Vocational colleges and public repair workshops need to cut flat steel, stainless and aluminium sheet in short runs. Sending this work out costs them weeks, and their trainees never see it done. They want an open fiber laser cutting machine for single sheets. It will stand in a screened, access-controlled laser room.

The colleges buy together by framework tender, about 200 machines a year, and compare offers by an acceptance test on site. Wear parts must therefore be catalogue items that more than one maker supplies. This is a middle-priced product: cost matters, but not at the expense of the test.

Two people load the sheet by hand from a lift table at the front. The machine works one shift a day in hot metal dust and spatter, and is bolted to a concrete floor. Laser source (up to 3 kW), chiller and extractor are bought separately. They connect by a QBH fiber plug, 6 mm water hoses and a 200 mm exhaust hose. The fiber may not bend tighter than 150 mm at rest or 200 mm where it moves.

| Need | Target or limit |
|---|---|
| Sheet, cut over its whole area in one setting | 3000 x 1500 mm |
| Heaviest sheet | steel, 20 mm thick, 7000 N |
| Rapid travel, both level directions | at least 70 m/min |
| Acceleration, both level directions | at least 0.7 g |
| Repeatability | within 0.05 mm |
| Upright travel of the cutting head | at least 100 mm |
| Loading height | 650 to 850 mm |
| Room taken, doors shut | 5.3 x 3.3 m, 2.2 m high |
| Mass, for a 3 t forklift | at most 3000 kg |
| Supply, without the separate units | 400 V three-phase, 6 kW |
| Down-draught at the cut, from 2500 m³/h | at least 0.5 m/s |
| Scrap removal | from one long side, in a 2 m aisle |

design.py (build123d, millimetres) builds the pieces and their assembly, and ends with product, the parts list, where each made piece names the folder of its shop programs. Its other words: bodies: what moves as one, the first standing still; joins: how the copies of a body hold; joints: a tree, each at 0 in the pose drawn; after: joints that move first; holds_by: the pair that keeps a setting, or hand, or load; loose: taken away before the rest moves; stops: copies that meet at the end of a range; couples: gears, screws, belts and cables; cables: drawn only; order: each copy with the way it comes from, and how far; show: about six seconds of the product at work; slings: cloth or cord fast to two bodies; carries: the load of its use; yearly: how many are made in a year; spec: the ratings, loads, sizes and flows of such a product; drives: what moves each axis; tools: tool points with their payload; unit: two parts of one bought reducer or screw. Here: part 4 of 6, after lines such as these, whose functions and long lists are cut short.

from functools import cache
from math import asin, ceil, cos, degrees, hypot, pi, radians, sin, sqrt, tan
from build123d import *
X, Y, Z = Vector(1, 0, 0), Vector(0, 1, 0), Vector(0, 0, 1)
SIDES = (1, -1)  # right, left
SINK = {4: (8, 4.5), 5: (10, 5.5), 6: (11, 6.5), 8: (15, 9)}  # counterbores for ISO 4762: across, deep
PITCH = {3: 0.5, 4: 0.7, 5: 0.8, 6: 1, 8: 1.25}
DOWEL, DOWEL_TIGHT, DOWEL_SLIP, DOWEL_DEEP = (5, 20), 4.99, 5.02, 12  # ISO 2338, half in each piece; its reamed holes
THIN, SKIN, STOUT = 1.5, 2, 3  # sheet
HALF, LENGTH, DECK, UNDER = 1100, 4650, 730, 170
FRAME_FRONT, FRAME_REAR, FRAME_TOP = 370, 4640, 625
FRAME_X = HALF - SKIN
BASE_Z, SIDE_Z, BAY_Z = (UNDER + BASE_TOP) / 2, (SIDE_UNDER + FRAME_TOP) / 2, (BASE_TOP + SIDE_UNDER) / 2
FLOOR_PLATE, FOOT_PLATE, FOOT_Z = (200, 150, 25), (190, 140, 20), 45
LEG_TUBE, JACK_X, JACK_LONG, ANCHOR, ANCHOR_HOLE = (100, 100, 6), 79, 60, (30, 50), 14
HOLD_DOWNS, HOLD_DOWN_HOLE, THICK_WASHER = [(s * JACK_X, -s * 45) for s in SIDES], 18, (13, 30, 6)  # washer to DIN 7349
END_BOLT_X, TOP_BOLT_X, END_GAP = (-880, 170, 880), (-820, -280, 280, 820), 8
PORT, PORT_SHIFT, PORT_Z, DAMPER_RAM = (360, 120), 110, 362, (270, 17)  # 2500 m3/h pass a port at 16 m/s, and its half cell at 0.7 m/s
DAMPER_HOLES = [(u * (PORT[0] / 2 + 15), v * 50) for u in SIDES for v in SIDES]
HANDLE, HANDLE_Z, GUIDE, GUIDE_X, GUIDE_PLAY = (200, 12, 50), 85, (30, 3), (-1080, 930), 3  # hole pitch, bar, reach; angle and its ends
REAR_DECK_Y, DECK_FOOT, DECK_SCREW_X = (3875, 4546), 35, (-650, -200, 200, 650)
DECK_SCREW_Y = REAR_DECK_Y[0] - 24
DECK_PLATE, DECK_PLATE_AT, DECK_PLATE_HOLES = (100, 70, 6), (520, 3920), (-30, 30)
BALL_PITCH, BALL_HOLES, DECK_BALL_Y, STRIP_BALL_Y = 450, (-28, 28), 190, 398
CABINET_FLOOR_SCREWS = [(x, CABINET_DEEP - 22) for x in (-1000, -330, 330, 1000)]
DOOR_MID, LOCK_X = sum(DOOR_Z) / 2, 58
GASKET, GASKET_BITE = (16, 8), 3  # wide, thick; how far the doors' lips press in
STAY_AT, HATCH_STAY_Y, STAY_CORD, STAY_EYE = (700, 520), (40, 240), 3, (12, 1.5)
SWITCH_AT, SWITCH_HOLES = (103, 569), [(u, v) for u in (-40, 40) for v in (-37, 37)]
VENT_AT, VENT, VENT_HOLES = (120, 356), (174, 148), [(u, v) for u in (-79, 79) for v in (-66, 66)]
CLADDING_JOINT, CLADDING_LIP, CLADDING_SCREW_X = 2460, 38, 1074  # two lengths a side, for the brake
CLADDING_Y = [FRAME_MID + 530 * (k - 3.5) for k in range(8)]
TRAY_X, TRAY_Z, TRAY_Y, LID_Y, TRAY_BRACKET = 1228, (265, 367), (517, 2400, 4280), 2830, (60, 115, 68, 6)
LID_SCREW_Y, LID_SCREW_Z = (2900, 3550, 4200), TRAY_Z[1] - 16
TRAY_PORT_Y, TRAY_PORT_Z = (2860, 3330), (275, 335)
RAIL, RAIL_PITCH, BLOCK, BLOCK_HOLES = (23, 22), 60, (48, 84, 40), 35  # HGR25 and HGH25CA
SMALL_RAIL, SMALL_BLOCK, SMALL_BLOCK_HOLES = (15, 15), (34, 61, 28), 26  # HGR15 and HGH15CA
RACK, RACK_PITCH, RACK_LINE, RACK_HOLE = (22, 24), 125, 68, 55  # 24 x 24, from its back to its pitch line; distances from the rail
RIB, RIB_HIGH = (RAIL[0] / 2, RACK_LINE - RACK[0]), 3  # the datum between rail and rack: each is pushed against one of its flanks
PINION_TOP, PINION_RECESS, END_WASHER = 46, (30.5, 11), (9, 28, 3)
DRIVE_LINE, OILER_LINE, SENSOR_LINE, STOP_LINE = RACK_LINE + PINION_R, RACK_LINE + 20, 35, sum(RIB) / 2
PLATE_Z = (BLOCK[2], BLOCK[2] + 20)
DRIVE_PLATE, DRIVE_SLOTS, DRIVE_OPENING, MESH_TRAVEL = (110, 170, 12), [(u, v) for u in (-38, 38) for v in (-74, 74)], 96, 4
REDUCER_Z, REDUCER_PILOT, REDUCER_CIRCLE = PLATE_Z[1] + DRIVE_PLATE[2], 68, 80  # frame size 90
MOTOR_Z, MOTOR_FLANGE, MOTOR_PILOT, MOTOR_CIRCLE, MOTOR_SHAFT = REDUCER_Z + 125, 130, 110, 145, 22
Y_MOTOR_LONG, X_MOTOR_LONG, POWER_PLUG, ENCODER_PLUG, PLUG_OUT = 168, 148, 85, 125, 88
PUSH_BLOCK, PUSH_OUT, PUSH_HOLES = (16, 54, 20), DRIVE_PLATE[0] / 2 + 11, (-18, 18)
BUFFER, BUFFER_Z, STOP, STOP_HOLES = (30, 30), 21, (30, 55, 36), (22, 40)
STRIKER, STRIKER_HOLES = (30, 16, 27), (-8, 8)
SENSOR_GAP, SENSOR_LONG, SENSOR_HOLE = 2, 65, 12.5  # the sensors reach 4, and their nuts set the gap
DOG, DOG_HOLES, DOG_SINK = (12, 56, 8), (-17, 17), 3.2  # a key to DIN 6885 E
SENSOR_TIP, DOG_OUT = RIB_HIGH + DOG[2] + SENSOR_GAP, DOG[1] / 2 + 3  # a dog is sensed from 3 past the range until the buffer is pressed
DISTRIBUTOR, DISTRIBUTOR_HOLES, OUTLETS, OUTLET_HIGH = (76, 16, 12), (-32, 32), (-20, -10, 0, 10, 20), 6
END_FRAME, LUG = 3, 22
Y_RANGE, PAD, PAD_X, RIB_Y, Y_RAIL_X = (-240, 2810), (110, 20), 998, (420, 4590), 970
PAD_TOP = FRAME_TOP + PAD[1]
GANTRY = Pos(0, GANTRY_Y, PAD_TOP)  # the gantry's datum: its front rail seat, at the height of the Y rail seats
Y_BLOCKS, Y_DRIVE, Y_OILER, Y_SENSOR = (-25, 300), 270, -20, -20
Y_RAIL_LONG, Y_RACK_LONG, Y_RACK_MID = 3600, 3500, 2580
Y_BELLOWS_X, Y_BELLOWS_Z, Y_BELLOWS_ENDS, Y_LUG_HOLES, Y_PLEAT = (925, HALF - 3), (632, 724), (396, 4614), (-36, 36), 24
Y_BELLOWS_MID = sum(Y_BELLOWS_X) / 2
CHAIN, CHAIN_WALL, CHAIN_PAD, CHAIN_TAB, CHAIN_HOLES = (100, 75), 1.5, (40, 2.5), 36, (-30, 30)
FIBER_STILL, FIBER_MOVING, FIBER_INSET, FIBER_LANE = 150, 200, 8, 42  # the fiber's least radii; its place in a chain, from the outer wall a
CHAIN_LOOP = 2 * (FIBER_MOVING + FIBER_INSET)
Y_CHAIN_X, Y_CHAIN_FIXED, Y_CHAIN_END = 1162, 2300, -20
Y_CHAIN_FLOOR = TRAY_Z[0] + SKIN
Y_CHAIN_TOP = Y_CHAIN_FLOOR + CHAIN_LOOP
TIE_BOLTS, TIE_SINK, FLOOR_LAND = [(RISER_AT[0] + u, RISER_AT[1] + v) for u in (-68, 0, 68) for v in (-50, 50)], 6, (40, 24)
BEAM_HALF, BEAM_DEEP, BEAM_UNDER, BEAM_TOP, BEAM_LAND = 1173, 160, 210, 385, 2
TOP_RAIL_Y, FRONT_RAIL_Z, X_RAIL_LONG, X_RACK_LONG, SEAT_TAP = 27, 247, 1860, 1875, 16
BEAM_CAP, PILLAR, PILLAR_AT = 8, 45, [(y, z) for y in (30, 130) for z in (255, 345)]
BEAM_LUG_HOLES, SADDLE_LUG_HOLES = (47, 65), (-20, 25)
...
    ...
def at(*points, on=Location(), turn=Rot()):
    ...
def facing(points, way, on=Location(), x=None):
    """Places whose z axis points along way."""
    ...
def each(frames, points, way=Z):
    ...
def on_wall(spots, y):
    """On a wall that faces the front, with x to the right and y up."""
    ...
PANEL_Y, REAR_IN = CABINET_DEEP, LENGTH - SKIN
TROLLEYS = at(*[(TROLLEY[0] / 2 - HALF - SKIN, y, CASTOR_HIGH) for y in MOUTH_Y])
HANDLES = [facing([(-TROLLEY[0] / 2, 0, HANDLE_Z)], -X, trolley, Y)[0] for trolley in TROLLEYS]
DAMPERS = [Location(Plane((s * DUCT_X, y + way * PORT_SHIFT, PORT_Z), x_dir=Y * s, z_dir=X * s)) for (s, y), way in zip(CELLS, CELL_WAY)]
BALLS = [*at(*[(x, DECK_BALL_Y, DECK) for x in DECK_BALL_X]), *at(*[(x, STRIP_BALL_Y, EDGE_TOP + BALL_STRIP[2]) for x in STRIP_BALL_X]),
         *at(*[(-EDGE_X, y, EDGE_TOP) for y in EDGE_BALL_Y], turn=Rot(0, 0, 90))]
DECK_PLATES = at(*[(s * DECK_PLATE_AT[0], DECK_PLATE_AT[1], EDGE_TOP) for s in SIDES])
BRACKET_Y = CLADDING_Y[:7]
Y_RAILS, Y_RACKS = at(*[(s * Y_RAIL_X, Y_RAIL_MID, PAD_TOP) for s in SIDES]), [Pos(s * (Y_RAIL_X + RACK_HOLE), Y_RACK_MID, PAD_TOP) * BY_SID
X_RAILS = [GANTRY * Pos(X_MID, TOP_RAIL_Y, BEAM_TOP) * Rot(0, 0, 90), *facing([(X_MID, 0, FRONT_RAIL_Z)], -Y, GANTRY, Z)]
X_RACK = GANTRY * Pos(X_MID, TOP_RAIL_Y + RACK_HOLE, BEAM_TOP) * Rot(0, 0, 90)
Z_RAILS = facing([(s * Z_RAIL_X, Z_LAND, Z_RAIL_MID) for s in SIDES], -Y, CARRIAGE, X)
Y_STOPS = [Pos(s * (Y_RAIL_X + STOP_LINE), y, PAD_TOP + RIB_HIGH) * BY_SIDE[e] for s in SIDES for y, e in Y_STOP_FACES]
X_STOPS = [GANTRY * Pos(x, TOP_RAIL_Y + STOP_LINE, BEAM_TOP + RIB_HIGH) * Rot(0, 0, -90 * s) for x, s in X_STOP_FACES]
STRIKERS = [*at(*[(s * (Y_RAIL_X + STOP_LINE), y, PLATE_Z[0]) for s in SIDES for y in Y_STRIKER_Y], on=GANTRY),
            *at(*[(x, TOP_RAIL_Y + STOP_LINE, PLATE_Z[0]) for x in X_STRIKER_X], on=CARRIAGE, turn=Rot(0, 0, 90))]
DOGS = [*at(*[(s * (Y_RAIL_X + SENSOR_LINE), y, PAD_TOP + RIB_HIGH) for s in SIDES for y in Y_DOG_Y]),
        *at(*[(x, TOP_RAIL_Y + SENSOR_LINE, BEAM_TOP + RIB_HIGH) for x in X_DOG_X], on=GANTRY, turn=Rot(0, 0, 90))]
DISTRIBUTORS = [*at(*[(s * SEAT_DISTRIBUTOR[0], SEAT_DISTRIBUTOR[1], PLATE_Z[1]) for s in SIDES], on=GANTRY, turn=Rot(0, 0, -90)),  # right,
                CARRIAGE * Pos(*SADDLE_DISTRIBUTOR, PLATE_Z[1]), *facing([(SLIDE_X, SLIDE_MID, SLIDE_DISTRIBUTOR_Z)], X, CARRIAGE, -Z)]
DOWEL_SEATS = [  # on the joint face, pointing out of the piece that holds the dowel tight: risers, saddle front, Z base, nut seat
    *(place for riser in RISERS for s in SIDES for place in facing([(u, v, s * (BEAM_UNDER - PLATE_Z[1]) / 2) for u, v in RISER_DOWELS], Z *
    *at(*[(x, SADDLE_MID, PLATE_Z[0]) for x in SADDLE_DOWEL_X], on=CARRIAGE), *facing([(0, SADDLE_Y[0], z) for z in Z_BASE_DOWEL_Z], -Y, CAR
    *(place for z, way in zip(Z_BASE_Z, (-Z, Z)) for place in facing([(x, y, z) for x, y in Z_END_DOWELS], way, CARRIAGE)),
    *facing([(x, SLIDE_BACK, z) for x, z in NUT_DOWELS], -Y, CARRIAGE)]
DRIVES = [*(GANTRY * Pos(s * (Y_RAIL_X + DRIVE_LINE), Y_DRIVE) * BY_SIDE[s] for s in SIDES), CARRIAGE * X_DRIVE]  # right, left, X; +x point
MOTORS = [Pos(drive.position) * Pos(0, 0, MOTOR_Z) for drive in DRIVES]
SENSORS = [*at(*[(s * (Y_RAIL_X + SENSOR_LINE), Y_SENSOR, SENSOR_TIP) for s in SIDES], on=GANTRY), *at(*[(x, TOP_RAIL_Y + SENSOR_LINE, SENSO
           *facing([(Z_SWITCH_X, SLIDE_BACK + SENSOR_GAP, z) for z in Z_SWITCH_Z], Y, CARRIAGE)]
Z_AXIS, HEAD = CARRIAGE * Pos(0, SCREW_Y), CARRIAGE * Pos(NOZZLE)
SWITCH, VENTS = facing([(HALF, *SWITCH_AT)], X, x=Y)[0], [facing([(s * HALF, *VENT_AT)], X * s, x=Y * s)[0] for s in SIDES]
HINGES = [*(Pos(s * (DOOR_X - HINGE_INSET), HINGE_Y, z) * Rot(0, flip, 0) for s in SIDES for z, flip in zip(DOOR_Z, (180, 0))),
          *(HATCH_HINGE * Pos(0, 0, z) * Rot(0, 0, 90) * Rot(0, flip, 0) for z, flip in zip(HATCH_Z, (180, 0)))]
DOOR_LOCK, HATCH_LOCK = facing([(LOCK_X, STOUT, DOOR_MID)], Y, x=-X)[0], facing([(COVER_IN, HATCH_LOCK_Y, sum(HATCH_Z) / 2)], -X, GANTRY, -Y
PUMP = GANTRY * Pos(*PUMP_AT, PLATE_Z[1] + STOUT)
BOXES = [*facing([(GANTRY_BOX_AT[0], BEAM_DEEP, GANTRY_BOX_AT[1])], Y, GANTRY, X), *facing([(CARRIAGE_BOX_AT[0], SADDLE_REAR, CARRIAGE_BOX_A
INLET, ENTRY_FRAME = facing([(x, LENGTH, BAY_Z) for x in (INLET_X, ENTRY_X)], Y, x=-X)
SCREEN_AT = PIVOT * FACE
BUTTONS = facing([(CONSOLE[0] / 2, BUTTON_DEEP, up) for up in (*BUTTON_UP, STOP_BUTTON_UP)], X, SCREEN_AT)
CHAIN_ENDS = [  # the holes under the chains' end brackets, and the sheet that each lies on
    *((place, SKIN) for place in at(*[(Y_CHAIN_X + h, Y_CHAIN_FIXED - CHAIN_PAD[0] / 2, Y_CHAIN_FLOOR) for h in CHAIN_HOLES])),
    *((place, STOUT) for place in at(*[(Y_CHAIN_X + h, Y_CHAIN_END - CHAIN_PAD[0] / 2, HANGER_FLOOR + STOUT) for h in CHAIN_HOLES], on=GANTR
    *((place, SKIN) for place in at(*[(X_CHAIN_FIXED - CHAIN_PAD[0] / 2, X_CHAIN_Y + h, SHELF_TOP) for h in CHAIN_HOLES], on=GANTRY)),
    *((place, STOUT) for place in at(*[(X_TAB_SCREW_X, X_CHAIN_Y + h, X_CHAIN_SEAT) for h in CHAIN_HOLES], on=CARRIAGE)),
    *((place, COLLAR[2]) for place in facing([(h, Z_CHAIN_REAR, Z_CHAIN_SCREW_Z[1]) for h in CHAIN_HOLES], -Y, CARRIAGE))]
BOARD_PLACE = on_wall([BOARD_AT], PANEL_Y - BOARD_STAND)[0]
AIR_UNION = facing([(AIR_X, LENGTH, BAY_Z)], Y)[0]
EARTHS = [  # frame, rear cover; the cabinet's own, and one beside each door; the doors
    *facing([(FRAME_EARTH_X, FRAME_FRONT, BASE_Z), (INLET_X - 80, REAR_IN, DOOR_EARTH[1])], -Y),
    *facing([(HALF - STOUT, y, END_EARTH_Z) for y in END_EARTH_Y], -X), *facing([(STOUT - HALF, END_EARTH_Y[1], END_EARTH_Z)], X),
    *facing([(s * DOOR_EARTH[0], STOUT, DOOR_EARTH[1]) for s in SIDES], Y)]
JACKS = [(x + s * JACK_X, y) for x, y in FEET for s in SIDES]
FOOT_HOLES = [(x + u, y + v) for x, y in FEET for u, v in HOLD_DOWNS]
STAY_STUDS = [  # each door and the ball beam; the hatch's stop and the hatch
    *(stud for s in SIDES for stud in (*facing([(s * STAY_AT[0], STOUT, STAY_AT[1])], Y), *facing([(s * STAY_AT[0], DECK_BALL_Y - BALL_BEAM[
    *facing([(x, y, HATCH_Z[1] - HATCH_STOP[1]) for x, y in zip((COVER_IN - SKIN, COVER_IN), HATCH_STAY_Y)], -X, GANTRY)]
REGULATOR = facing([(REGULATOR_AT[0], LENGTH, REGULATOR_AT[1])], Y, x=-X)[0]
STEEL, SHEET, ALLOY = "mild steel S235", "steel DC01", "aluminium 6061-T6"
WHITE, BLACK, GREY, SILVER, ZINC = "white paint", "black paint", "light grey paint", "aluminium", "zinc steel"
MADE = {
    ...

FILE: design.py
    "Chain collar": (STEEL, WHITE, at((0, COLLAR_Y, BOX_Z[1] + COLLAR_HIGH / 2), on=CARRIAGE)),
    "Cover lug": (STEEL, WHITE, [*(facing([(s * SADDLE_X, BOX_SEAM, z)], -X * s, CARRIAGE, -Y)[0] for s in SIDES for z in BOX_LUG_Z),
                                 *facing([(x, CONSOLE_THICK - SKIN, up - COVER_LUG[0] / 4) for x, up in BACK_SCREWS], -Y, SCREEN_AT, Z),
                                 *(lug for x in LUG_X for lug in (*facing([(x, y - COVER_LUG[0] / 4, BOX_Z[1] - THIN) for y in ROOF_SCREW_Y], -Z, CARRIAGE, Y),
                                                                  *facing([(x, BOX_Y[1] - THIN, BACK_SCREW_Z - COVER_LUG[0] / 4)], -Y, CARRIAGE, Z)))]),
    "Pivot plate": (STEEL, GREY, at((MOUNT_X, 0, 0), on=PIVOT)),
    "Pivot web": (STEEL, GREY, at(*[(0, 0, z) for z in WEB_Z], on=PIVOT)),
    "Pivot housing": (STEEL, GREY, [PIVOT]),
    "Pivot bush": ("phosphor bronze", "bronze", [*facing([(0, 0, HOUSING_Z[0])], -Z, PIVOT), *at((0, 0, HOUSING_FLOOR), on=PIVOT)]),
    "Pivot hub": (STEEL, GREY, [PIVOT]),
    "Pivot retainer": (STEEL, ZINC, at((0, 0, HOUSING_FLOOR + BUSH[3]), on=PIVOT)),

    "Arm cheek": (STEEL, GREY, at((0, ARM_POST[1] / 2, 0), (0, -ARM_POST[1] / 2 - STOUT, 0), on=PIVOT)),
    "Arm belly": (STEEL, GREY, [PIVOT]),
    "Arm back": (STEEL, GREY, [PIVOT]),
    "Elbow cover": (STEEL, GREY, at((ELBOW_X[1], 0, 0), on=PIVOT)),
    "Arm post": (STEEL, GREY, at((ARM_REACH, 0, sum(POST_Z) / 2), on=PIVOT)),
    "Keyboard shelf": (STEEL, WHITE, at(DESK_AT, on=PIVOT)),
    "Neck": (STEEL, WHITE, [PIVOT * Pos(ARM_REACH, NECK_Y, DESK_AT[2]) * Rot(-NECK_LEAN, 0, 0) * Pos(0, 0, NECK_LONG / 2)]),
    "Console": (SHEET, WHITE, at((ARM_REACH, *CONSOLE_FOOT), on=PIVOT)),
    "Console base": (STEEL, WHITE, at((ARM_REACH, *CONSOLE_FOOT), on=PIVOT)),
    "Right console side": (SHEET, WHITE, at((ARM_REACH + CONSOLE[0] / 2 - SKIN, *CONSOLE_FOOT), on=PIVOT)),
    "Left console side": (SHEET, WHITE, at((ARM_REACH - CONSOLE[0] / 2, *CONSOLE_FOOT), on=PIVOT)),
    "Console back": (SHEET, WHITE, at((0, CONSOLE_THICK, 0), on=SCREEN_AT)),
}
SHARED_FOLDERS = {"Right side tube": "side_tube", "Left side tube": "side_tube"}


def tapped(points, way, d, depth, pitch=None, male=False):
    return [{"male": male, "d": d, "pitch": pitch or PITCH[d], "from": tuple(p), "to": tuple(Vector(p) + way * depth)} for p in points]


def pillar_threads(thread, high, stud, deep):
    return tapped([(0, 0, 0)], -Z, thread, stud, male=True) + tapped([(0, 0, high)], -Z, thread, deep)


# Bought pieces: what is ordered, material, finish, grams, places, threads
RACK_SET, REDUCER = "rack and pinion set, module 2 helical, 30 teeth, hardened and ground", "planetary reducer 90, 5:1, with lip seals"
Y_SERVO, X_SERVO = "AC servo motor 130, 1.5 kW 7.2 Nm 2000 rpm, 23 bit encoder", "AC servo motor 130, 1 kW 4.8 Nm 2000 rpm, 23 bit encoder"
Z_SERVO, BALL_SCREW = "AC servo motor 60, 400 W 1.27 Nm 3000 rpm, 24 V brake, 23 bit encoder", "ball screw SFU1610 with flanged nut and wipers"
HINGE, MAIN_SWITCH, ANGULAR = "concealed weld-on pin hinge", "main switch 400 V 32 A, 3 poles, lockable", "angular contact ball bearing 7001, 12 x 28 x 8"
CAM_LOCK, HATCH_CAM_LOCK, BELLOWS = "quarter-turn cam lock M16, straight cam with ramps", "quarter-turn cam lock M16, cranked cam", "bellows of flame-retardant coated fabric with end frames"
CLOTH, BRIGHT, DARK, PALE = "black fabric", "steel", "black plastic", "light grey plastic"
BLOCK_THREADS = tapped([(u, v, BLOCK[2]) for u, v in square(BLOCK_HOLES)], -Z, 6, 8)
BOUGHT = {
    "Y rail": (f"profile rail HGR25 x {Y_RAIL_LONG}", "steel", BRIGHT, 11560, Y_RAILS),
    "X rail": (f"profile rail HGR25 x {X_RAIL_LONG}", "steel", BRIGHT, 5970, X_RAILS),
    "Z rail": (f"profile rail HGR15 x {Z_RAIL_LONG}", "steel", BRIGHT, 430, Z_RAILS),
    "Y block": ("recirculating ball guide block HGH25CA", "steel", BRIGHT, 510, at(*[(s * Y_RAIL_X, y, 0) for s in SIDES for y in Y_BLOCKS], on=GANTRY), BLOCK_THREADS),
    "X block": ("recirculating ball guide block HGH25CA", "steel", BRIGHT, 510, [Pos(CARRIAGE_X - X_MID + x, 0) * rail for rail in X_RAILS for x in X_BLOCKS], BLOCK_THREADS),
    "Z block": ("recirculating ball guide block HGH15CA", "steel", BRIGHT, 180, [Pos(0, 0, z - Z_RAIL_MID) * rail for rail in Z_RAILS for z in Z_BLOCKS],
                tapped([(u, v, SMALL_BLOCK[2]) for u, v in square(SMALL_BLOCK_HOLES)], -Z, 4, 5)),
    "Y rack": (RACK_SET, "steel", BRIGHT, 14200, Y_RACKS),
    "X rack": (RACK_SET, "steel", BRIGHT, 7600, [X_RACK]),
    "Pinion": (RACK_SET, "steel", BRIGHT, 600, DRIVES, tapped([(HUB_R, 0, SET_SCREW_Z)], -X, 6, 8.2)),
    "Reducer": (REDUCER, "steel", SILVER, 3300, DRIVES, tapped([(u, v, MOTOR_Z) for u, v in on_circle(MOTOR_CIRCLE)], -Z, 8, 18) + tapped([(u, v, REDUCER_Z) for u, v in on_circle(REDUCER_CIRCLE)], Z, 6, 14)),
    "Reducer output": (REDUCER, "steel", BRIGHT, 480, DRIVES, tapped([(0, 0, SHAFT_END)], Z, 8, 19)),
    "End washer": ("hardened washer 9 x 28 x 3", "steel", "blackened steel", 13, each(DRIVES, [(0, 0, PINION_RECESS[1])], -Z)),
    "Dowel": (f"ISO2338 {DOWEL[0]}x{DOWEL[1]}", None, None, None, each(DOWEL_SEATS, [(0, 0, -DOWEL[1] / 2)])),
    "Reducer input": (REDUCER, "steel", BRIGHT, 420, DRIVES, tapped([HUB_SCREW - Y * 4], -Y, 5, 12)),
    "Y servo": (Y_SERVO, "aluminium", BLACK, 7200, MOTORS[:2]),
    "Y servo shaft": (Y_SERVO, "steel", BRIGHT, 300, MOTORS[:2]),
    "X servo": (X_SERVO, "aluminium", BLACK, 6300, MOTORS[2:]),
    "X servo shaft": (X_SERVO, "steel", BRIGHT, 300, MOTORS[2:]),
    "Z servo": (Z_SERVO, "aluminium", BLACK, 1800, at((0, 0, Z_MOTOR_Z), on=Z_AXIS)),
    "Z servo shaft": (Z_SERVO, "steel", BRIGHT, 90, at((0, 0, Z_MOTOR_Z), on=Z_AXIS)),
    "Ball screw": (BALL_SCREW, "steel", BRIGHT, 590, [Z_AXIS], tapped([(0, 0, MOUNT_Z + 14)], -Z, 12, 15 + MOUNT_SPIGOT[1], 1, True)),
    "Ball nut": (BALL_SCREW, "steel", BRIGHT, 240, at((0, 0, NUT_TOP), on=Z_AXIS)),
    "Upper bearing inner ring": (ANGULAR, "steel", BRIGHT, 7, at(*[(0, 0, SCREW_SHOULDER + k * UPPER_BEARING[2]) for k in (0, 1)], on=Z_AXIS)),
    "Upper bearing outer ring": (ANGULAR, "steel", BRIGHT, 15, at(*[(0, 0, SCREW_SHOULDER + k * UPPER_BEARING[2]) for k in (0, 1)], on=Z_AXIS)),
    "Bearing shim": (f"shim DIN 988, 22 x 28 x {SHIM}", "steel", BRIGHT, 1, at((0, 0, SCREW_SHOULDER - SHIM), on=Z_AXIS)),
    "Lower bearing inner ring": ("BEARING 6000", "steel", BRIGHT, 6, at((0, 0, Z_BASE_Z[0] - LOWER_BEARING[2]), on=Z_AXIS)),
    "Lower bearing outer ring": ("BEARING 6000", "steel", BRIGHT, 13, at((0, 0, Z_BASE_Z[0] - LOWER_BEARING[2]), on=Z_AXIS)),
    "Bearing locknut": ("bearing locknut M12 x 1 with locking set screw", "steel", "blackened steel", 14, at((0, 0, MOUNT_Z - MOUNT_SPIGOT[1]), on=Z_AXIS), tapped([(0, 0, 0)], Z, 12, 11, 1)),
    "Coupling": ("clamp disc coupling 32 x 35, bores 10 and 14", "aluminium", SILVER, 60, at((0, 0, MOUNT_Z + COUPLING_Z), on=Z_AXIS)),
    "Z buffer": ("FOOT 10x3", "rubber", "black rubber", 0.3, at(*[(s * 22, SLIDE_BACK - 5, Z_BASE_Z[1]) for s in SIDES], on=CARRIAGE)),
    "Z stop sleeve": ("polyurethane rubber tube {} x {} x {}, 90 Shore A".format(*Z_STOP_SLEEVE), "rubber", "#b8552a plastic", 20, at((0, 0, Z_BASE_Z[0]), on=Z_AXIS)),
    "Cutting head": ("autofocus fiber laser cutting head 3 kW, 24 V, QBH, capacitive height sensing, IP65", "aluminium", SILVER, 3400, [HEAD], tapped([(0, 0, 11)], Z, 14, 10, 1)),
    "Nozzle": ("copper cutting nozzle 28 x M14, bore 2", "copper", "copper", 24, [HEAD], tapped([(0, 0, 11)], Z, 14, 5, 1, True)),
    "Fiber plug": ("QBH fiber plug with bayonet clamp, water-cooled", "stainless steel", BRIGHT, 250, [HEAD]),
    "Front bellows": (BELLOWS + ", 175 x 92, opens to 3600", "fabric", CLOTH, 1100, at(*[(s * Y_BELLOWS_MID, 0, PAD_TOP) for s in SIDES])),
    "Rear bellows": (BELLOWS + ", 175 x 92, opens to 3400", "fabric", CLOTH, 1100, at(*[(s * Y_BELLOWS_MID, 0, PAD_TOP) for s in SIDES])),
    "Right beam bellows": (BELLOWS + ", 208 x 242, right hand, opens to 1950", "fabric", CLOTH, 900, [GANTRY]),
    "Left beam bellows": (BELLOWS + ", 208 x 242, left hand, opens to 1850", "fabric", CLOTH, 900, [GANTRY]),
    "Y chain": ("closed cable chain 100 x 75, R170, lids that open", "PA6", DARK, 4300, at((Y_CHAIN_X, Y_LOOP_AT, Y_CHAIN_FLOOR + CHAIN_LOOP / 2))),
    "X chain": ("closed cable chain 100 x 75, R170, lids that open", "PA6", DARK, 2400, at((X_LOOP_AT, X_CHAIN_Y, SHELF_TOP + CHAIN_LOOP / 2), on=GANTRY, turn=Rot(0, 0, -90))),
    "Z chain": ("closed cable chain 100 x 42, R187, lids that open", "PA6", DARK, 1100, facing([(0, Z_CHAIN_REAR - CHAIN_LOOP / 2, Z_LOOP_AT)], -Y, CARRIAGE, -X)),
    "Chain nut": ("ISO7040 M5", None, None, None, [end * Pos(0, 0, CHAIN_PAD[1]) for end, _ in CHAIN_ENDS]),
    "Ball unit": ("ball transfer unit 25, two-hole flange", "steel", "chrome", 170, BALLS),
    "Castor": ("stem castor 50, M8", "steel", "black rubber", 190, [trolley * Pos(x, y) for trolley in TROLLEYS for x, y in CASTOR_AT], tapped([(0, 0, 0)], Z, 8, 14, male=True)),
    "Castor nut": ("ISO7040 M8", None, None, None, each(TROLLEYS, [(x, y, SKIN) for x, y in CASTOR_AT])),
    "Bow handle": (f"bow handle {HANDLE[0]}, tapped M6", "steel", "chrome", 240, HANDLES, tapped([(s * HANDLE[0] / 2, 0, 0) for s in SIDES], Z, 6, 14)),
    "Damper": (f"pneumatic flap damper {PORT[0]} x {PORT[1]}, spring return", "aluminium", SILVER, 1400, DAMPERS),
    "Oiler": ("felt lubrication pinion, module 2, on a stub axle M8", "steel", "#b8552a plastic", 90,
              [*at(*[(s * (Y_RAIL_X + OILER_LINE), Y_OILER, 0) for s in SIDES], on=GANTRY), CARRIAGE * Pos(X_OILER, TOP_RAIL_Y + OILER_LINE)], tapped([(0, 0, PLATE_Z[0])], Z, 8, 18, male=True)),
    "Oil pump": ("timed oil pump 24 V 10 W with tank and four outlets", "PA6", "#d8c27a plastic", 500, [PUMP]),
    "Distributor": ("metering oil distributor, five outlets for tube of 4", "brass", "brass", 110, DISTRIBUTORS),
    "Trunking": (f"steel cable channel {TRUNKING[0]} x {TRUNKING[1]} with lips", "steel", BLACK, 1800, facing([(0, BEAM_DEEP, TRUNKING_Z)], Y, GANTRY, X)),
    "Buffer": ("cellular polyurethane rubber buffer 30 x 30 with stud M8", "rubber", "black rubber", 25, each(Y_STOPS + X_STOPS, [(0, 0, BUFFER_Z)], -Y), tapped([(0, 0, 0)], -Z, 8, 10, male=True)),
    "Limit sensor": ("inductive proximity sensor M12 x 1, 24 V, flush, range 4", "brass", "chrome", 30, SENSORS, tapped([(0, 0, 0)], Z, 12, SENSOR_LONG, 1, True)),
    "Sensor nut": ("ISO4035 M12x1", None, None, None, [*(s * Pos(0, 0, PLATE_Z[1] - SENSOR_TIP) for s in SENSORS[:4]), *(s * Pos(0, 0, SADDLE_Y[0] - SLIDE_BACK - SENSOR_GAP) for s in SENSORS[4:])]),
    "Sensor locknut": ("ISO4035 M12x1", None, None, None, [*(s * Pos(0, 0, PLATE_Z[0] - SENSOR_TIP) * Rot(180, 0, 0) for s in SENSORS[:4]), *(s * Pos(0, 0, Z_LAND - SLIDE_BACK - SENSOR_GAP) * Rot(180, 0, 0) for s in SENSORS[4:])]),
    "Limit dog": ("parallel key DIN 6885 E, 12 x 8 x 56", "steel", BRIGHT, 38, DOGS),
    "Cover pillar": (f"hexagon spacer M6 x {PILLAR}", "steel", ZINC, 30, [facing([(s * (BEAM_HALF + BEAM_CAP), y, z)], X * s, GANTRY)[0] for s in SIDES for y, z in PILLAR_AT], pillar_threads(6, PILLAR, 7.5, 14)),
    "Board pillar": (f"hexagon spacer M3 x {BOARD_STAND}", "brass", "brass", 2, each([BOARD_PLACE], [(u, v, -BOARD_STAND) for u, v in BOARD_HOLES]), pillar_threads(3, BOARD_STAND, 5, 7)),
    "Spacer": (f"plain steel sleeve 6.6 x 16 x {END_GAP}", "steel", BLACK, 10, [*facing([(x, FRAME_FRONT, z) for x, z in PANEL_BOLTS], -Y), *facing([(x, FRAME_REAR, z) for x, z in REAR_BOLTS], Y)]),
    "Push nut": ("ISO4032 M8", None, None, None, each(DRIVES, [(PUSH_OUT + PUSH_BLOCK[0] / 2, 0, PLATE_Z[1] + PUSH_Z)], X)),
    "Drive washer": ("ISO7089 M8", None, None, None, each(DRIVES, [(u, v, REDUCER_Z) for u, v in DRIVE_SLOTS])),
    "Levelling nut": ("ISO4035 M16", None, None, None, facing([(x, y, FOOT_Z) for x, y in JACKS], -Z)),
    "Hold-down washer": ("thick washer DIN 7349, 13 x 30 x 6", "steel", ZINC, 27, at(*[(x, y, FOOT_Z + FOOT_PLATE[2]) for x, y in FOOT_HOLES])),
    "Stay stud": (f"flanged weld stud M6 x {EARTH_STUD}", "steel", "copper", 5, STAY_STUDS, tapped([(0, 0, 2)], Z, 6, EARTH_STUD - 2, male=True)),
    "Stay nut": ("ISO4032 M6", None, None, None, each(STAY_STUDS, [(0, 0, 2 + STAY_EYE[1])])),
    "Door stay": ("door stay of braided aramid cord 3 x 480, with two eyelets", "cord", CLOTH, 10, at(*[(s * STAY_AT[0], 0, 0) for s in SIDES])),
    "Hatch stay": ("door stay of braided aramid cord 3 x 290, with two eyelets", "cord", CLOTH, 8, [GANTRY]),
    "Door gasket": (f"self-adhesive EPDM foam strip {GASKET[0]} x {GASKET[1]}", "foam", "black rubber", 70, at((0, GASKET_Y, DOOR_MID))),
    "Earth stud": (f"flanged weld stud M6 x {EARTH_STUD}", "steel", "copper", 5, EARTHS, tapped([(0, 0, 2)], Z, 6, EARTH_STUD - 2, male=True)),
    "Earth nut": ("ISO4032 M6", None, None, None, each(EARTHS, [(0, 0, 2)])),
    "Air inlet": ("push-in bulkhead union 8, M14 x 1", "brass", "chrome", 24, [AIR_UNION], tapped([(0, 0, 0)], -Z, 14, AIR_INLET, 1, True)),
    "Air inlet nut": ("thin nut M14 x 1", "brass", "chrome", 4, each([AIR_UNION], [(0, 0, -SKIN)], -Z), tapped([(0, 0, 0)], Z, 14, NUT[14][1], 1)),
    "Notch seal": (f"self-adhesive EPDM foam {SEAL_THICK} thick, 100 x 220, slit for the cables", "foam", "black rubber", 18, at((0, PANEL_Y, 0))),
    "Port seal": (f"self-adhesive EPDM foam {SEAL_THICK} thick, 56 x 116, slit for the cables", "foam", "black rubber", 5, at((0, PANEL_Y, 0))),
    "Tray trim": ("edge trim for sheet of 4", "rubber", "black rubber", 26, facing([(FRAME_X, sum(TRAY_PORT_Y) / 2, sum(TRAY_PORT_Z) / 2)], X, x=Y)),
    "Shelf trim": ("edge trim for sheet of 2", "rubber", "black rubber", 10, at((sum(SHELF_SLOT[:2]) / 2, sum(SHELF_SLOT[2:]) / 2, SHELF_TOP - SKIN), on=GANTRY)),
    "Sensor box": ("sensor junction box, 24 V, four M8 sockets", "PBT", "yellow plastic", 80, BOXES),
    "Hinge pin": (HINGE, "steel", WHITE, 26, HINGES),
    "Hinge eye": (HINGE, "steel", WHITE, 13, HINGES),
    "Door lock": (CAM_LOCK, "zinc", "chrome", 38, [DOOR_LOCK], tapped([(0, 0, 0)], -Z, 16, 7, 1, True)),
    "Door cam": (CAM_LOCK, "steel", ZINC, 34, [DOOR_LOCK]),
    "Door lock bezel": ("oval lock bezel M16 x 1", "zinc", "chrome", 18, [DOOR_LOCK], tapped([(0, 0, -SKIN)], -Z, 16, 5, 1)),
    "Hatch lock": (HATCH_CAM_LOCK, "zinc", BLACK, 38, [HATCH_LOCK], tapped([(0, 0, 0)], -Z, 16, 7, 1, True)),
    "Hatch cam": (HATCH_CAM_LOCK, "steel", BLACK, 55, [HATCH_LOCK]),
    "Hatch lock bezel": ("oval lock bezel M16 x 1, black", "zinc", BLACK, 18, [HATCH_LOCK], tapped([(0, 0, -SKIN)], -Z, 16, 5, 1)),
    "Door magnet": ("magnet catch, self-adhesive", "ABS", PALE, 30, at((-19, 0, DOOR_MID))),
    "Main switch": (MAIN_SWITCH, "PA6", "yellow plastic", 330, [SWITCH]),
    "Main switch knob": (MAIN_SWITCH, "PA6", "red plastic", 35, [SWITCH * Rot(0, 0, -15)]),
    "Filter fan": ("filter fan 120, 24 V 5 W, louvred", "ABS", "grey plastic", 420, VENTS[:1]),
    "Outlet grille": ("outlet filter 120, louvred", "ABS", "grey plastic", 160, VENTS[1:]),
    "Computer": ("industrial computer 24 V 60 W, 8 GB", "aluminium", BLACK, 2400, on_wall(ON_PANEL["Computer"], PANEL_Y)),
    "Motion controller": ("four-axis laser cutting controller 24 V 15 W", "aluminium", SILVER, 1100, on_wall(ON_PANEL["Motion controller"], PANEL_Y)),
    "Height controller": ("capacitive height controller 24 V 10 W", "aluminium", SILVER, 700, on_wall(ON_PANEL["Height controller"], PANEL_Y)),
    "Servo drive": ("servo amplifier 400 V 1.5 kW, 14 A peak, safe torque off", "aluminium", DARK, 2100, on_wall(ON_PANEL["Servo drive"], PANEL_Y)),
    "Z servo drive": ("servo amplifier 400 V 0.4 kW, 5 A peak, safe torque off", "aluminium", DARK, 1400, on_wall(ON_PANEL["Z servo drive"], PANEL_Y)),
    "Braking resistor": ("braking resistor 50 ohm 300 W", "aluminium", SILVER, 650, on_wall(ON_PANEL["Braking resistor"], PANEL_Y)),
    "Line filter": ("three-phase line filter 400 V 30 A", "steel", ZINC, 1600, on_wall(ON_PANEL["Line filter"], PANEL_Y)),
    **{name: (what, material, finish, grams, on_wall(ON_REAR[name], REAR_IN) if name in ON_REAR else [REGULATOR], tapped([(u, v, 0) for u, v in ears(name)], Z, 4, VALVE_FOOT)) for name, what, material, finish, grams in (
        ("Gas valve", "solenoid valve 24 V 8 W, 30 bar, oil-free, with check valve", "brass", "brass", 520), ("Proportional valve", "proportional valve 24 V 4 W, 0 to 1 MPa, oil-free", "aluminium", PALE, 350),
        ("Filter regulator", "air filter regulator G1/4", "aluminium", PALE, 380), ("Valve island", "valve island 24 V 6 W, six stations", "aluminium", PALE, 600))},
    "DIN rail": (f"DIN rail 35 x 7.5 x {DIN_LONG}", "steel", ZINC, 200, on_wall([(x, DIN_Z) for x in DIN_X], PANEL_Y)),
    **{name: (what, "PA6", finish, grams, on_wall([(x, DIN_Z) for x in CLIPPED[name][1]], PANEL_Y)) for name, what, finish, grams in (
        ("Power supply", "DIN rail power supply 400 V to 24 V 10 A", SILVER, 950), ("Safety relay", "two-channel safety relay 24 V, manual reset, three instant contacts and two delayed by 0.3 s", "yellow plastic", 350),
        ("Terminal row", "terminal blocks 6 mm2 with earth terminals", "grey plastic", 330), ("Contactor", "contactor 400 V 25 A, coil 24 V, with mirror contact", PALE, 480),
        ("Branch breaker", "circuit breaker 400 V C16, 3 poles", "white plastic", 340), ("Main breaker", "circuit breaker 400 V C32, 3 poles", "white plastic", 620))},
    "Wiring duct": ("slotted wiring duct 60 x 60", "PVC", "grey plastic", 520, on_wall([(0, DUCT_Z)], PANEL_Y)),
    "Mains inlet": ("mains inlet plug IEC 60309, 400 V 32 A, 5 poles", "PA6", "red plastic", 220, [INLET]),
    "Entry frame": ("split cable entry frame with clamping grommets", "PA6", DARK, 110, [ENTRY_FRAME]),
    "Grommet": (f"push-in cable grommet {RETAINER_BORE}", "rubber", "black rubber", 3, at((0, 0, HOUSING_FLOOR + BUSH[3] + RETAINER), on=PIVOT)),
    "Monitor": ("panel monitor 21.5 inch, 24 V 25 W, VESA 100", "glass", "#1f74d8 plastic", 4200, [SCREEN_AT], tapped([(x, CONSOLE_THICK - SKIN, z) for x, z in VESA], -Y, 4, 10)),
    "Push button": ("push button 22 mm, 24 V", "PA6", "red plastic", 28, BUTTONS[:4], tapped([(0, 0, 0)], -Z, 22, 16, 1.5, True)),
    "Stop button": ("emergency stop button 22 mm, 24 V, two break contacts", "PA6", "red plastic", 50, [BUTTONS[4] * Pos(0, 0, THIN)], tapped([(0, 0, 0)], -Z, 22, 16, 1.5, True)),
    "Stop collar": ("emergency stop collar 22 x 46", "PA6", "yellow plastic", 4, BUTTONS[4:]),
    "Button nut": ("ring nut M22 x 1.5", "PA6", DARK, 3, [button * Pos(0, 0, -SKIN - 7) for button in BUTTONS], tapped([(0, 0, 0)], Z, 22, 7, 1.5)),
    "Keyboard": ("compact wireless keyboard", "ABS", DARK, 380, at((105, -89, DESK_AT[2]), on=PIVOT)),
    "Mouse": ("wireless mouse", "ABS", DARK, 90, at((310, -88, DESK_AT[2]), on=PIVOT)),
}

# Screws: standard, thread, length, places under their heads. All that ride on the gantry go in with medium threadlocker.
CAP, DOME, HEX, GRUB = "ISO4762", "ISO7380", "ISO4017", "ISO4026"
SUNK = {thread: deep for thread, (_, deep) in SINK.items()}
SEAT_FACE, ON_LUG = PLATE_Z[1], PLATE_Z[1] + END_FRAME
SCREWS = {
    "Levelling screw": (HEX, 16, JACK_LONG, at(*[(x, y, FLOOR_PLATE[2] + JACK_LONG) for x, y in JACKS])),
    "Hold-down screw": (HEX, 12, 65, at(*[(x, y, FOOT_Z + FOOT_PLATE[2] + THICK_WASHER[2]) for x, y in FOOT_HOLES])),
    "Y rail screw": (CAP, 6, 25, each(Y_RAILS, [(0, y, RAIL[1] - 9) for y in spaced(Y_RAIL_LONG, RAIL_PITCH)])),
    "Y rack screw": (CAP, 6, 30, each(Y_RACKS, [(0, y, RACK[1] - 6) for y in spaced(Y_RACK_LONG, RACK_PITCH)])),
    "X rail screw": (CAP, 6, 25, each(X_RAILS, [(0, y, RAIL[1] - 9) for y in spaced(X_RAIL_LONG, RAIL_PITCH)])),
    "X rack screw": (CAP, 6, 30, each([X_RACK], [(0, y, RACK[1] - 6) for y in spaced(X_RACK_LONG, RACK_PITCH)])),
    "Z rail screw": (CAP, 4, 20, each(Z_RAILS, [(0, y, SMALL_RAIL[1] - 5) for y in spaced(Z_RAIL_LONG, RAIL_PITCH)])),
    "End stop screw": (CAP, 8, 40, each(Y_STOPS + X_STOPS, [(0, h, STOP[2] - SUNK[8]) for h in STOP_HOLES])),
    "Striker screw": (CAP, 6, 25, each(STRIKERS, [(h, 0, SEAT_FACE - PLATE_Z[0] - SUNK[6]) for h in STRIKER_HOLES])),
    "Dog screw": (DOME, 4, 12, each(DOGS, [(0, h, DOG[2] - DOG_SINK) for h in DOG_HOLES])),
    "Tie bolt": (CAP, 8, 180, facing([(s * x, y, PLATE_Z[0] + TIE_SINK) for s in SIDES for x, y in TIE_BOLTS], -Z, GANTRY)),
    "Seat screw": (CAP, 6, 20, at(*[(s * x, y, SEAT_FACE - SUNK[6]) for s in SIDES for x, y in Y_BLOCK_SCREWS], on=GANTRY)),
    "Reducer screw": (CAP, 6, 20, each(DRIVES, [(u, v, SEAT_FACE) for u, v in on_circle(REDUCER_CIRCLE)], -Z)),
    "Hub screw": (CAP, 5, 12, each(DRIVES, [HUB_SCREW], Y)),
    "Pinion screw": (GRUB, 6, 8, each(DRIVES, [(13.5 + 8, 0, SET_SCREW_Z)], X)),
    "Shaft end screw": (DOME, 8, 20, each(DRIVES, [(0, 0, PINION_RECESS[1] - END_WASHER[2])], -Z)),
    "Drive screw": (CAP, 8, 30, each(DRIVES, [(u, v, REDUCER_Z + WASHER[2]) for u, v in DRIVE_SLOTS])),
    "Motor screw": (CAP, 8, 25, each(MOTORS, [(u, v, 13) for u, v in on_circle(MOTOR_CIRCLE)])),
    "Push block screw": (CAP, 6, 35, each(DRIVES, [(PUSH_OUT, v, SEAT_FACE + PUSH_BLOCK[2]) for v in PUSH_HOLES])),
    "Push screw": (CAP, 8, 30, each(DRIVES, [(DRIVE_PLATE[0] / 2 + 30, 0, SEAT_FACE + PUSH_Z)], X)),
    "Saddle screw": (CAP, 6, 20, [*at(*[(x, y, SEAT_FACE - SUNK[6]) for x, y in TOP_BLOCK_SCREWS], on=CARRIAGE), *facing([(x, SADDLE_Y[0] + SUNK[6], z) for x, z in FRONT_BLOCK_SCREWS], -Y, CARRIAGE)]),
    "Saddle joint screw": (CAP, 6, 25, at(*[(x, SADDLE_MID, SEAT_FACE - SUNK[6]) for x in SADDLE_JOINT_X], on=CARRIAGE)),
    "Z base screw": (CAP, 6, 20, facing([(x, Z_CHANNEL[1] + SUNK[6], z) for x, z in Z_BASE_SCREWS], -Y, CARRIAGE)),
    "Z foot screw": (CAP, 6, 20, facing([(x, Z_END_SCREW_Y, Z_BASE_Z[0] - FOOT_THICK + SUNK[6]) for x in Z_END_SCREW_X], -Z, CARRIAGE)),
    "Bearing plate screw": (CAP, 6, 30, at(*[(x, Z_END_SCREW_Y, MOUNT_Z - SUNK[6]) for x in Z_END_SCREW_X], on=CARRIAGE)),
    "Z motor screw": (CAP, 5, 90, at(*[(u, v, Z_MOTOR_Z + 7) for u, v in on_circle(Z_MOTOR_CIRCLE)], on=Z_AXIS)),
    "Ball nut screw": (CAP, 5, 20, at(*[(u, v, NUT_TOP + 10) for u, v in NUT_FLANGE_SCREWS], on=Z_AXIS)),
    "Nut seat screw": (CAP, 5, 20, facing([(x, SLIDE_FACE + SUNK[5], z) for x, z in NUT_SCREWS], -Y, CARRIAGE)),
    "Z block screw": (CAP, 4, 16, facing([(x, SLIDE_FACE + SUNK[4], z) for x, z in Z_BLOCK_SCREWS], -Y, CARRIAGE)),
    "Head screw": (CAP, 6, 20, facing([(x, HEAD_AXIS - 12 + SUNK[6], z) for x, z in HEAD_HOLES], -Y, HEAD)),

    "Fork screw": (CAP, 5, 16, facing([(x, SLIDE_FACE - STOUT, z) for x, z in FORK_SCREWS], -Y, CARRIAGE)),
    "Vane screw": (DOME, 4, 8, facing([(-SLIDE_X - SKIN, VANE_SCREW_Y, z) for z in VANE_SCREW_Z], -X, CARRIAGE)),
    "Chain post screw": (CAP, 6, 14, facing([(x, SADDLE_REAR + STOUT, sum(PLATE_Z) / 2) for x in POST_SCREW_X], Y, CARRIAGE)),
    "Shelf screw": (DOME, 4, 8, facing([(x, BEAM_DEEP + SKIN, SHELF_SCREW_Z) for x in SHELF_SCREW_X], Y, GANTRY)),
    "Hanger screw": (CAP, 6, 16, at(*[(HANGER_X, y, SEAT_FACE + STOUT) for y in HANGER_SCREW_Y], on=GANTRY)),
    "Pump screw": (CAP, 5, 10, each([PUMP], [(0, h, EAR) for h in PUMP_HOLES])),
    "Distributor screw": (CAP, 4, 20, each(DISTRIBUTORS, [(h, 0, DISTRIBUTOR[2]) for h in DISTRIBUTOR_HOLES])),
    "Trunking screw": (DOME, 4, 6, facing([(x, BEAM_DEEP + TRUNKING[2], TRUNKING_Z) for x in TRUNKING_SCREW_X], Y, GANTRY)),
    "Sensor box screw": (DOME, 4, 10, each(BOXES, [(h, 0, EAR) for h in BOX_HOLES])),
    "Chain screw": (DOME, 5, 14, [end * Rot(180, 0, 0) * Pos(0, 0, sheet) for end, sheet in CHAIN_ENDS]),
    "Z chain screw": (DOME, 5, 8, facing([(h, SLIDE_FACE - STOUT - CHAIN_PAD[1], Z_CHAIN_SCREW_Z[0]) for h in CHAIN_HOLES], -Y, CARRIAGE)),
    "Y bellows screw": (DOME, 5, 12, [*at(*[(s * Y_BELLOWS_MID + h, y, PAD_TOP + END_FRAME) for s in SIDES for y in Y_LUG_Y for h in Y_LUG_HOLES]),
                                      *at(*[(s * Y_BELLOWS_MID + h, y, ON_LUG) for s in SIDES for y in Y_LUG_ON_SEAT for h in Y_LUG_HOLES], on=GANTRY)]),
    "X bellows screw": (DOME, 5, 12, [*at(*[(s * X_LUG_X, y, BEAM_TOP + RIB_HIGH + END_FRAME) for s in SIDES for y in BEAM_LUG_HOLES], on=GANTRY),
                                      *at(*[(s * (SADDLE_X - LUG / 2), y, ON_LUG) for s in SIDES for y in SADDLE_LUG_HOLES], on=CARRIAGE)]),
    "Box screw": (DOME, 5, 8, [facing([(s * BOX_X, y, z)], X * s, CARRIAGE)[0] for s in SIDES for y, z in [*BOX_SCREWS, *((BOX_SEAM - COVER_LUG[0] / 4, z) for z in BOX_LUG_Z)]]),
    "Roof screw": (DOME, 5, 8, [*at(*[(x, y, BOX_Z[1]) for x in LUG_X for y in ROOF_SCREW_Y], on=CARRIAGE), *facing([(x, BOX_Y[1], BACK_SCREW_Z) for x in LUG_X], Y, CARRIAGE)]),
    "Cover screw": (DOME, 6, 12, [facing([(s * COVER_X[1], y, z)], X * s, GANTRY)[0] for s in SIDES for y, z in PILLAR_AT]),
    "Cover foot screw": (DOME, 5, 8, facing([(COVER_X[1], y, z) for y, z in HANGER_COVER_SCREWS], X, GANTRY)),
    "Damper screw": (CAP, 5, 10, each(DAMPERS, [(u, v, 4) for u, v in DAMPER_HOLES])),
    "Deck screw": (DOME, 6, 10, at(*[(x, DECK_SCREW_Y, FRAME_TOP + STOUT) for x in DECK_SCREW_X])),
    "Deck plate screw": (DOME, 5, 12, each(DECK_PLATES, [(h, 0, DECK_PLATE[2]) for h in DECK_PLATE_HOLES])),
    "Ball beam screw": (DOME, 5, 10, each(BALLS[:5], [(h, 0, 2) for h in BALL_HOLES])),
    "Ball strip screw": (DOME, 5, 12, each(BALLS[5:9], [(h, 0, 2) for h in BALL_HOLES])),
    "Ball unit screw": (DOME, 5, 8, each(BALLS[9:], [(h, 0, 2) for h in BALL_HOLES])),
    "Handle screw": (DOME, 6, 12, each(HANDLES, [(s * HANDLE[0] / 2, 0, -SKIN) for s in SIDES], -Z)),
    "Cladding screw": (DOME, 6, 10, at(*[(s * CLADDING_SCREW_X, y, FRAME_TOP + SKIN) for s in SIDES for y in CLADDING_Y])),
    "Skirt screw": (DOME, 6, 10, [facing([(s * HALF, y, BASE_Z)], X * s)[0] for s in SIDES for y in CLADDING_Y if s < 0 or y not in BRACKET_Y]),
    "Bracket screw": (DOME, 6, 16, facing([(HALF + TRAY_BRACKET[3], y, BASE_Z) for y in BRACKET_Y], X)),
    "Lid screw": (DOME, 4, 6, facing([(TRAY_X, y, LID_SCREW_Z) for y in LID_SCREW_Y], X)),
    "Panel bolt": (CAP, 6, 20, on_wall(PANEL_BOLTS, PANEL_Y)),
    "Rear cover bolt": (DOME, 6, 16, facing([(x, LENGTH, z) for x, z in REAR_BOLTS], Y)),
    "Cabinet screw": (DOME, 6, 12, facing([(x, y, UNDER - STOUT) for x, y in CABINET_FLOOR_SCREWS], -Z)),
    "Case screw": (DOME, 4, 10, on_wall(PANEL_SCREWS, PANEL_Y - EAR)),
    "DIN screw": (DOME, 4, 8, on_wall(DIN_SCREWS, PANEL_Y - 1)),
    "Duct screw": (DOME, 4, 8, on_wall(DUCT_SCREWS, PANEL_Y - 2)),
    "Board screw": (CAP, 3, 6, each([BOARD_PLACE], [(u, v, BOARD[2]) for u, v in BOARD_HOLES])),
    "Valve screw": (DOME, 4, 8, [*facing([(x, LENGTH, z) for x, z in REAR_SCREWS], Y), *on_wall(REGULATOR_SCREWS, REAR_IN)]),
    "Entry screw": (DOME, 4, 8, each([INLET], [(u, v, EAR) for u, v in INLET_HOLES]) + each([ENTRY_FRAME], [(u, v, EAR) for u, v in ENTRY_HOLES])),
    "Grille screw": (DOME, 4, 10, each(VENTS, [(u, v, 5) for u, v in VENT_HOLES]) + each([SWITCH], [(u, v, 5) for u, v in SWITCH_HOLES])),
    "Pivot bolt": (CAP, 6, 20, facing([(MOUNT_X + MOUNT_THICK, y, z) for y, z in MOUNT_BOLTS], X, PIVOT)),
    "Swing stop": (CAP, 5, 10, at(*[(x, y, HOUSING_FLOOR) for x, y in SWING_STOPS], on=PIVOT)),
    "Retainer screw": (CAP, 5, 16, at(*[(u, v, HOUSING_FLOOR + BUSH[3] + RETAINER) for u, v in on_circle(RETAINER_CIRCLE)], on=PIVOT)),
    "Elbow screw": (CAP, 5, 8, facing([(ELBOW_X[1] + STOUT, y, z) for y, z in ELBOW_SCREWS], X, PIVOT)),
    "Console screw": (DOME, 5, 8, facing([(x, CONSOLE_THICK, up) for x, up in BACK_SCREWS], Y, SCREEN_AT)),
    "Monitor screw": (DOME, 4, 10, facing([(x, CONSOLE_THICK, z) for x, z in VESA], Y, SCREEN_AT)),
}
PAINTED_HEADS = ("Cover screw", "Cover foot screw", "Box screw", "Roof screw", "Skirt screw", "Bracket screw", "Lid screw")


def behind(screws, grip):
    """Places on the far side of what these screws clamp."""
    return [place * Pos(0, 0, -grip) * Rot(180, 0, 0) for place in SCREWS[screws][3]]


# Self-clinching nuts: thread, the pieces that they are pressed into, places
CLINCHED = {
    "Damper nut": (5, "Duct", behind("Damper screw", 4 + STOUT)),
    "Deck nut": (5, "Rear deck", behind("Deck plate screw", DECK_PLATE[2] + STOUT)),
    "Cabinet nut": (6, "Cabinet", behind("Cabinet screw", 2 * STOUT)),
    "Grille nut": (4, "Right cabinet end, Left cabinet end, Right cabinet end", behind("Grille screw", 5 + STOUT)),
    "Panel nut": (4, "Mounting panel", behind("Case screw", EAR + STOUT) + behind("DIN screw", 1 + STOUT) + behind("Duct screw", 2 + STOUT)),
    "Lid nut": (4, "Tray lid", behind("Lid screw", 2 * SKIN)),
    "Entry nut": (4, "Rear cover", behind("Entry screw", EAR + SKIN)),
    "Hanger nut": (5, "Chain hanger", behind("Pump screw", EAR + STOUT) + behind("Cover foot screw", SKIN + STOUT)),
    "Post nut": (4, "Chain post", behind("Sensor box screw", EAR + STOUT)[2:]),
    "Fork nut": (5, "Chain fork", behind("Z chain screw", CHAIN_PAD[1] + STOUT)),
    "Elbow nut": (5, "Arm belly", behind("Elbow screw", 2 * STOUT)),
}
BOUGHT.update({name: (f"CLINCH M{d}", None, None, None, places) for name, (d, _, places) in CLINCHED.items()})
PLACES = {**{name: row[2] for name, row in MADE.items()}, **{name: row[4] for name, row in BOUGHT.items()}, **{name: row[3] for name, row in SCREWS.items()}}


def placed(name, piece=None):
    """All copies of a piece; a screw is drawn from its row."""
    piece = piece or make_screw(*SCREWS[name][:3])
    return [Part(piece.wrapped.Moved(place.wrapped)) for place in PLACES[name]]


# ================================================================ Cables and hoses

BEND = 3.3  # radius, in diameters, of all but the fiber. Ties grip all lines at the chains' end brackets.
POWER, SIGNAL, ENCODER, FIBER, WATER, GAS, OIL, EARTH = "orange rubber", "grey rubber", "green rubber", "yellow rubber", "blue plastic", "black plastic", "clear", "green plastic"


def on(body, frame, *corners):
    """Corners of a cable's way, in a frame on that body; a fourth number is the bend's radius."""
    return [(body, (frame * Pos(*tuple(corner)[:3])).position, *tuple(corner)[3:]) for corner in corners]


def bed(*corners):
    return on("bed", Location(), *corners)


def gantry(*corners):
    return on("gantry", GANTRY, *corners)


def carriage(*corners):
    return on("carriage", CARRIAGE, *corners)


def head(*corners):
    return on("head", HEAD, *corners)


def cable(d, finish, *parts):
    """Straight runs with a bend at each corner."""
    corners = [corner for part in parts for corner in part]
    ways = [(b[1] - a[1]).normalized() for a, b in zip(corners, corners[1:])]
    through = [(corners[0][0], corners[0][1], ways[0])]
    for (body, point, *radius), a, b in zip(corners[1:], ways, ways[1:]):
        back = (radius or [BEND * d])[0] * tan(radians(a.get_angle(b)) / 2)
        through += [(body, point - a * back, a), (body, point + b * back, b)]
    through.append((corners[-1][0], corners[-1][1], ways[-1]))
    through = [p for p, before in zip(through, [None, *through]) if not before or (p[1] - before[1]).length > 1]
    return {"d": d, "finish": finish, "through": [[body, [round(v, 2) for v in point], [round(v, 4) for v in way]] for body, point, way in through]}


BOARD_PLUGS = {"supply": -72, "gantry": -52, "carriage": -24, "controller": 10, "brake": 42, "valves": 66}  # along the board's upper edge
BOARD_PLUG_V = 40


def terminal(name, k=0, u=0):
    """Where a cable meets the front of a unit; u is across it."""
    if name in BOARD_PLUGS:
        return (BOARD_PLACE * Pos(BOARD_PLUGS[name] + u, BOARD_PLUG_V, BOARD[2])).position
    if name in CLIPPED:
        (_, high, deep), places = CLIPPED[name]
        return Vector(places[k] + u, PANEL_Y - 0.7 * deep, DIN_Z + 0.38 * high)
    (_, high, deep), (x, z) = CASES[name], {**ON_PANEL, **ON_REAR}[name][k]
    return Vector(x + u, PANEL_Y - deep - 10, z - high / 2 + 19) if name in ON_PANEL else Vector(x + u, REAR_IN - deep, z - high / 4)


def to_duct(end, d, y, z):
    """From a terminal into the wiring duct's lane at y, z."""
    out = min(end.Y - 4 * d, y - 7 * d, PANEL_Y - DUCT[2] - d)
    return bed(end, (end.X, out, end.Z), (end.X, out, z), (end.X, y, z))


def ducted(d, finish, a, b, lane):
    y, z = PANEL_Y - DUCT[2] + 2 + 9 * (lane // 4), DUCT_Z - 20 + 10 * (lane % 4)
    return cable(d, finish, to_duct(a, d, y, z), to_duct(b, d, y, z)[::-1])


def jumper(d, finish, a, b, out=0):
    y = min(a.Y, b.Y) - 4 * d - out
    return cable(d, finish, bed(a, (a.X, y, a.Z), (b.X, y, b.Z), b))


def y_lane(column, row):
    """x, and the distance from the outer wall, in the Y chain."""
    return Y_CHAIN_X + 14 * (column - 2), 16.5 + 10.5 * row


def from_cabinet(end, d, lane, column, row):
    """Along the duct, through the seal, back in the trough between posts and right cladding, and round through the port into the tray."""
    (x, inset), inner, y = y_lane(column, row), HALF - 10 - 12 * lane, PANEL_Y - 35 + 12 * lane
    z, turn, r = Y_CHAIN_FLOOR + inset, TRAY_PORT_Y[0] + 80 + 25 * lane, (x - inner) / 2
    return to_duct(end, d, y, z + 130) + bed((960, y, z + 130), (1015, y - 45, z + 130), (inner, y - 45, z + 130), (inner, 520, z + 130), (inner, 760, z), (inner, turn, z, r), (x, turn, z, r))


def from_rear(start, column, row, r):
    """From the rear cover, forward behind the right cladding and through the port."""
    x, inset = y_lane(column, row)
    z, y, inner = Y_CHAIN_FLOOR + inset, FRAME_REAR - 180, HALF - 20
    return bed(start, (start.X, REAR_IN - 90, start.Z, r), (start.X + 200, y, z, r), (inner, y, z, min(r, 80)), (inner, TRAY_PORT_Y[1] - 10, z, 200), (x, TRAY_PORT_Y[1] - 250, z, 200))


def y_chain(x, inset):
    r = CHAIN_LOOP / 2 - inset
    return bed((x, Y_LOOP_AT - r, Y_CHAIN_FLOOR + inset, r)) + on("gantry", Location(), (x, Y_LOOP_AT - r, Y_CHAIN_TOP - inset, r))


def to_gantry(column, row, y, r=None):
    """Through the Y chain, to where the cable turns up behind its moving end."""
    x, inset = y_lane(column, row)
    return y_chain(x, inset) + gantry((x, y, Y_CHAIN_TOP - inset - PAD_TOP, *[r] * bool(r)))


def x_lane(column, row):
    """The Y chain's two outer columns become the X chain's two layers: y, and the distance from its outer wall."""
    return X_CHAIN_Y - 40 + 18 * row + 9 * (column == 3), 18 + 13 * (column == 3)


def x_chain(y, inset):
    r = CHAIN_LOOP / 2 - inset
    return gantry((X_LOOP_AT - r, y, SHELF_TOP + inset, r)) + on("carriage", GANTRY, (X_LOOP_AT - r, y, SHELF_TOP + CHAIN_LOOP - inset, r))


def x_loop(x, y, inset, turn, end):
    """From a turn at x, under the shelf, up through its slot and round the X chain, to a turn at end in the Z box."""
    z = SHELF_TOP + inset
    return [*gantry((x, y, z - CABLE_DROP, turn), (SHELF_SLOT[1] - 10, y, z - CABLE_DROP, 200), (SHELF_SLOT[0] - 25, y, z, 200)), *x_chain(y, inset),
            *carriage((end, y, SHELF_TOP + CHAIN_LOOP - inset - BEAM_TOP))]


def to_carriage(column, row, x):
    """Through both chains, to a turn at x in the Z box."""
    y, inset = x_lane(column, row)
    return [*to_gantry(column, row, y, 90), *x_loop(y_lane(column, row)[0], y, inset, 90, x)]


def z_chain(x):
    """Up into the Z chain and through it, in its lane at x."""
    rear, front = Z_CHAIN_REAR - Z_CHAIN[1] / 2, Z_CHAIN_FRONT + Z_CHAIN[1] / 2
    loop = (rear - front) / 2
    return [*carriage((x, rear, BOX_Z[1] - 25), (x, rear, Z_LOOP_AT + loop, loop)), *on("head", CARRIAGE, (x, front, Z_LOOP_AT + loop, loop), (x, front, Z_CHAIN_END - 25))]


def to_head(row, x):
    return to_carriage(4, row, x) + z_chain(x)


def fiber():
    """It has the outermost lane of all three chains, and a turn of its own between them."""
    still, moving, inset = FIBER_STILL, FIBER_MOVING, FIBER_INSET
    start, inner, x, port_z = gland("fiber"), HALF - 20, Y_CHAIN_X + FIBER_LANE, TRAY_PORT_Z[0] + 8
    behind, under, lane = Y_DRIVE + 55, SHELF_TOP - 42, X_CHAIN_Y - FIBER_LANE  # behind the Y motor, under the other cables
    turn = LENGTH - 10 - still
    rear, front, arch = Z_CHAIN_REAR - inset, Z_CHAIN_FRONT + inset, Z_LOOP_AT + moving
    return [*bed(start, (start.X, turn, start.Z, still), (inner, turn, 345, still), (inner, 3900, port_z, moving), (inner, TRAY_PORT_Y[1] - 10, port_z, moving),
                 (x, TRAY_PORT_Y[1] - 270, port_z, moving), (x, 2700, port_z, moving), (x, 2450, Y_CHAIN_FLOOR + inset, moving)),
            *y_chain(x, inset), *gantry((x, behind, Y_CHAIN_TOP - inset - PAD_TOP, still), (x, behind, under, still), (850, behind, under, moving), (450, lane, under, moving),
                                        (150, lane, under, moving), (0, lane, SHELF_TOP + inset, moving)),
            *x_chain(lane, inset), *carriage((FIBER_LANE, lane, SHELF_TOP + CHAIN_LOOP - inset - BEAM_TOP, still), (FIBER_LANE, rear, arch, moving)),
            *on("head", CARRIAGE, (FIBER_LANE, front, arch, moving), (FIBER_LANE, front, Z_CHAIN_END, still)), *head((0, 0, PLUG_TOP + 35, still), (0, 0, PLUG_TOP))]


def plug(k, high, out=0):
    """A rack drive's motor plug, or a point in line with it."""
    return [("gantry" if k < 2 else "carriage", (MOTORS[k] * Pos(35 + out, PLUG_OUT, high)).position)]


def socket(box, k, out=0):
    return [(("gantry", "carriage")[box], (BOXES[box] * Pos(spaced(64, 16)[k], 0, 32 + out)).position)]


def box_end(box, out=0):
    return [(("gantry", "carriage")[box], (BOXES[box] * Pos(34 + out, 0, 13)).position)]


def sensor(k, out=0):
    return [("gantry" if k < 2 else "carriage", (SENSORS[k] * Pos(0, 0, SENSOR_LONG + out)).position)]


def gland(name, out=0):
    """Where a line from the source, the chiller or the gas supply is gripped."""
    return Vector(ENTRY_X + ENTRY[name][0], LENGTH + 17 - out, BAY_Z + ENTRY[name][1])


def top_of(elbow, out=0):
    return elbow[0], elbow[1], elbow[2] + 25 + out


def through_bay(end, d, z, lane_z):
    """From the cabinet to the rear, in the conduit."""
    y, x = PANEL_Y - 46, BAY_LANE
    return to_duct(end, d, y, lane_z) + bed((x - 60, y, lane_z), (x - 60, y - 60, lane_z), (x, y - 60, z), (x, CONDUIT_Y[1] + 40, z))


def to_console(end, d, k):
    """In at the pivot's housing, down its hollow journal, along the arm and up post and neck; k: -1, 0 or 1."""
    x, z, step, low = HALF - 34, LEAD_Z + 7 * k, 7 * k, (HUB_Z[0] + ARM_TOP) / 2
    y, lane_z = PANEL_Y - 48 + 7 * k, DUCT_Z + 7 * k
    return [*to_duct(end, d, y, lane_z), *bed((940, y, lane_z), (940, y, z), (x, y, z)), *on("bed", PIVOT, (x - PIVOT.position.X, 7, z), (-PIVOT_D / 2, 0, z), (step, 0, z)),
            *on("console", PIVOT, (step, 0, low + step), (ARM_REACH - step, NECK_Y, low + step), (ARM_REACH - step, NECK_Y, DESK_AT[2])), *screen((-step, 62, 45))]


def screen(*corners):
    return on("console", SCREEN_AT, *corners)


def earth(k, out=0, drop=0):
    """An earth stud's tip, or a point in front of it."""
    return [({5: "right door", 6: "left door"}.get(k, "bed"), (EARTHS[k] * Pos(0, 0, EARTH_STUD + out)).position - Z * drop)]


def safety_output(u):
    """On the safety relay's lower terminals."""
    return terminal("Safety relay", 0, u) - Z * 0.76 * CLIPPED["Safety relay"][0][1]
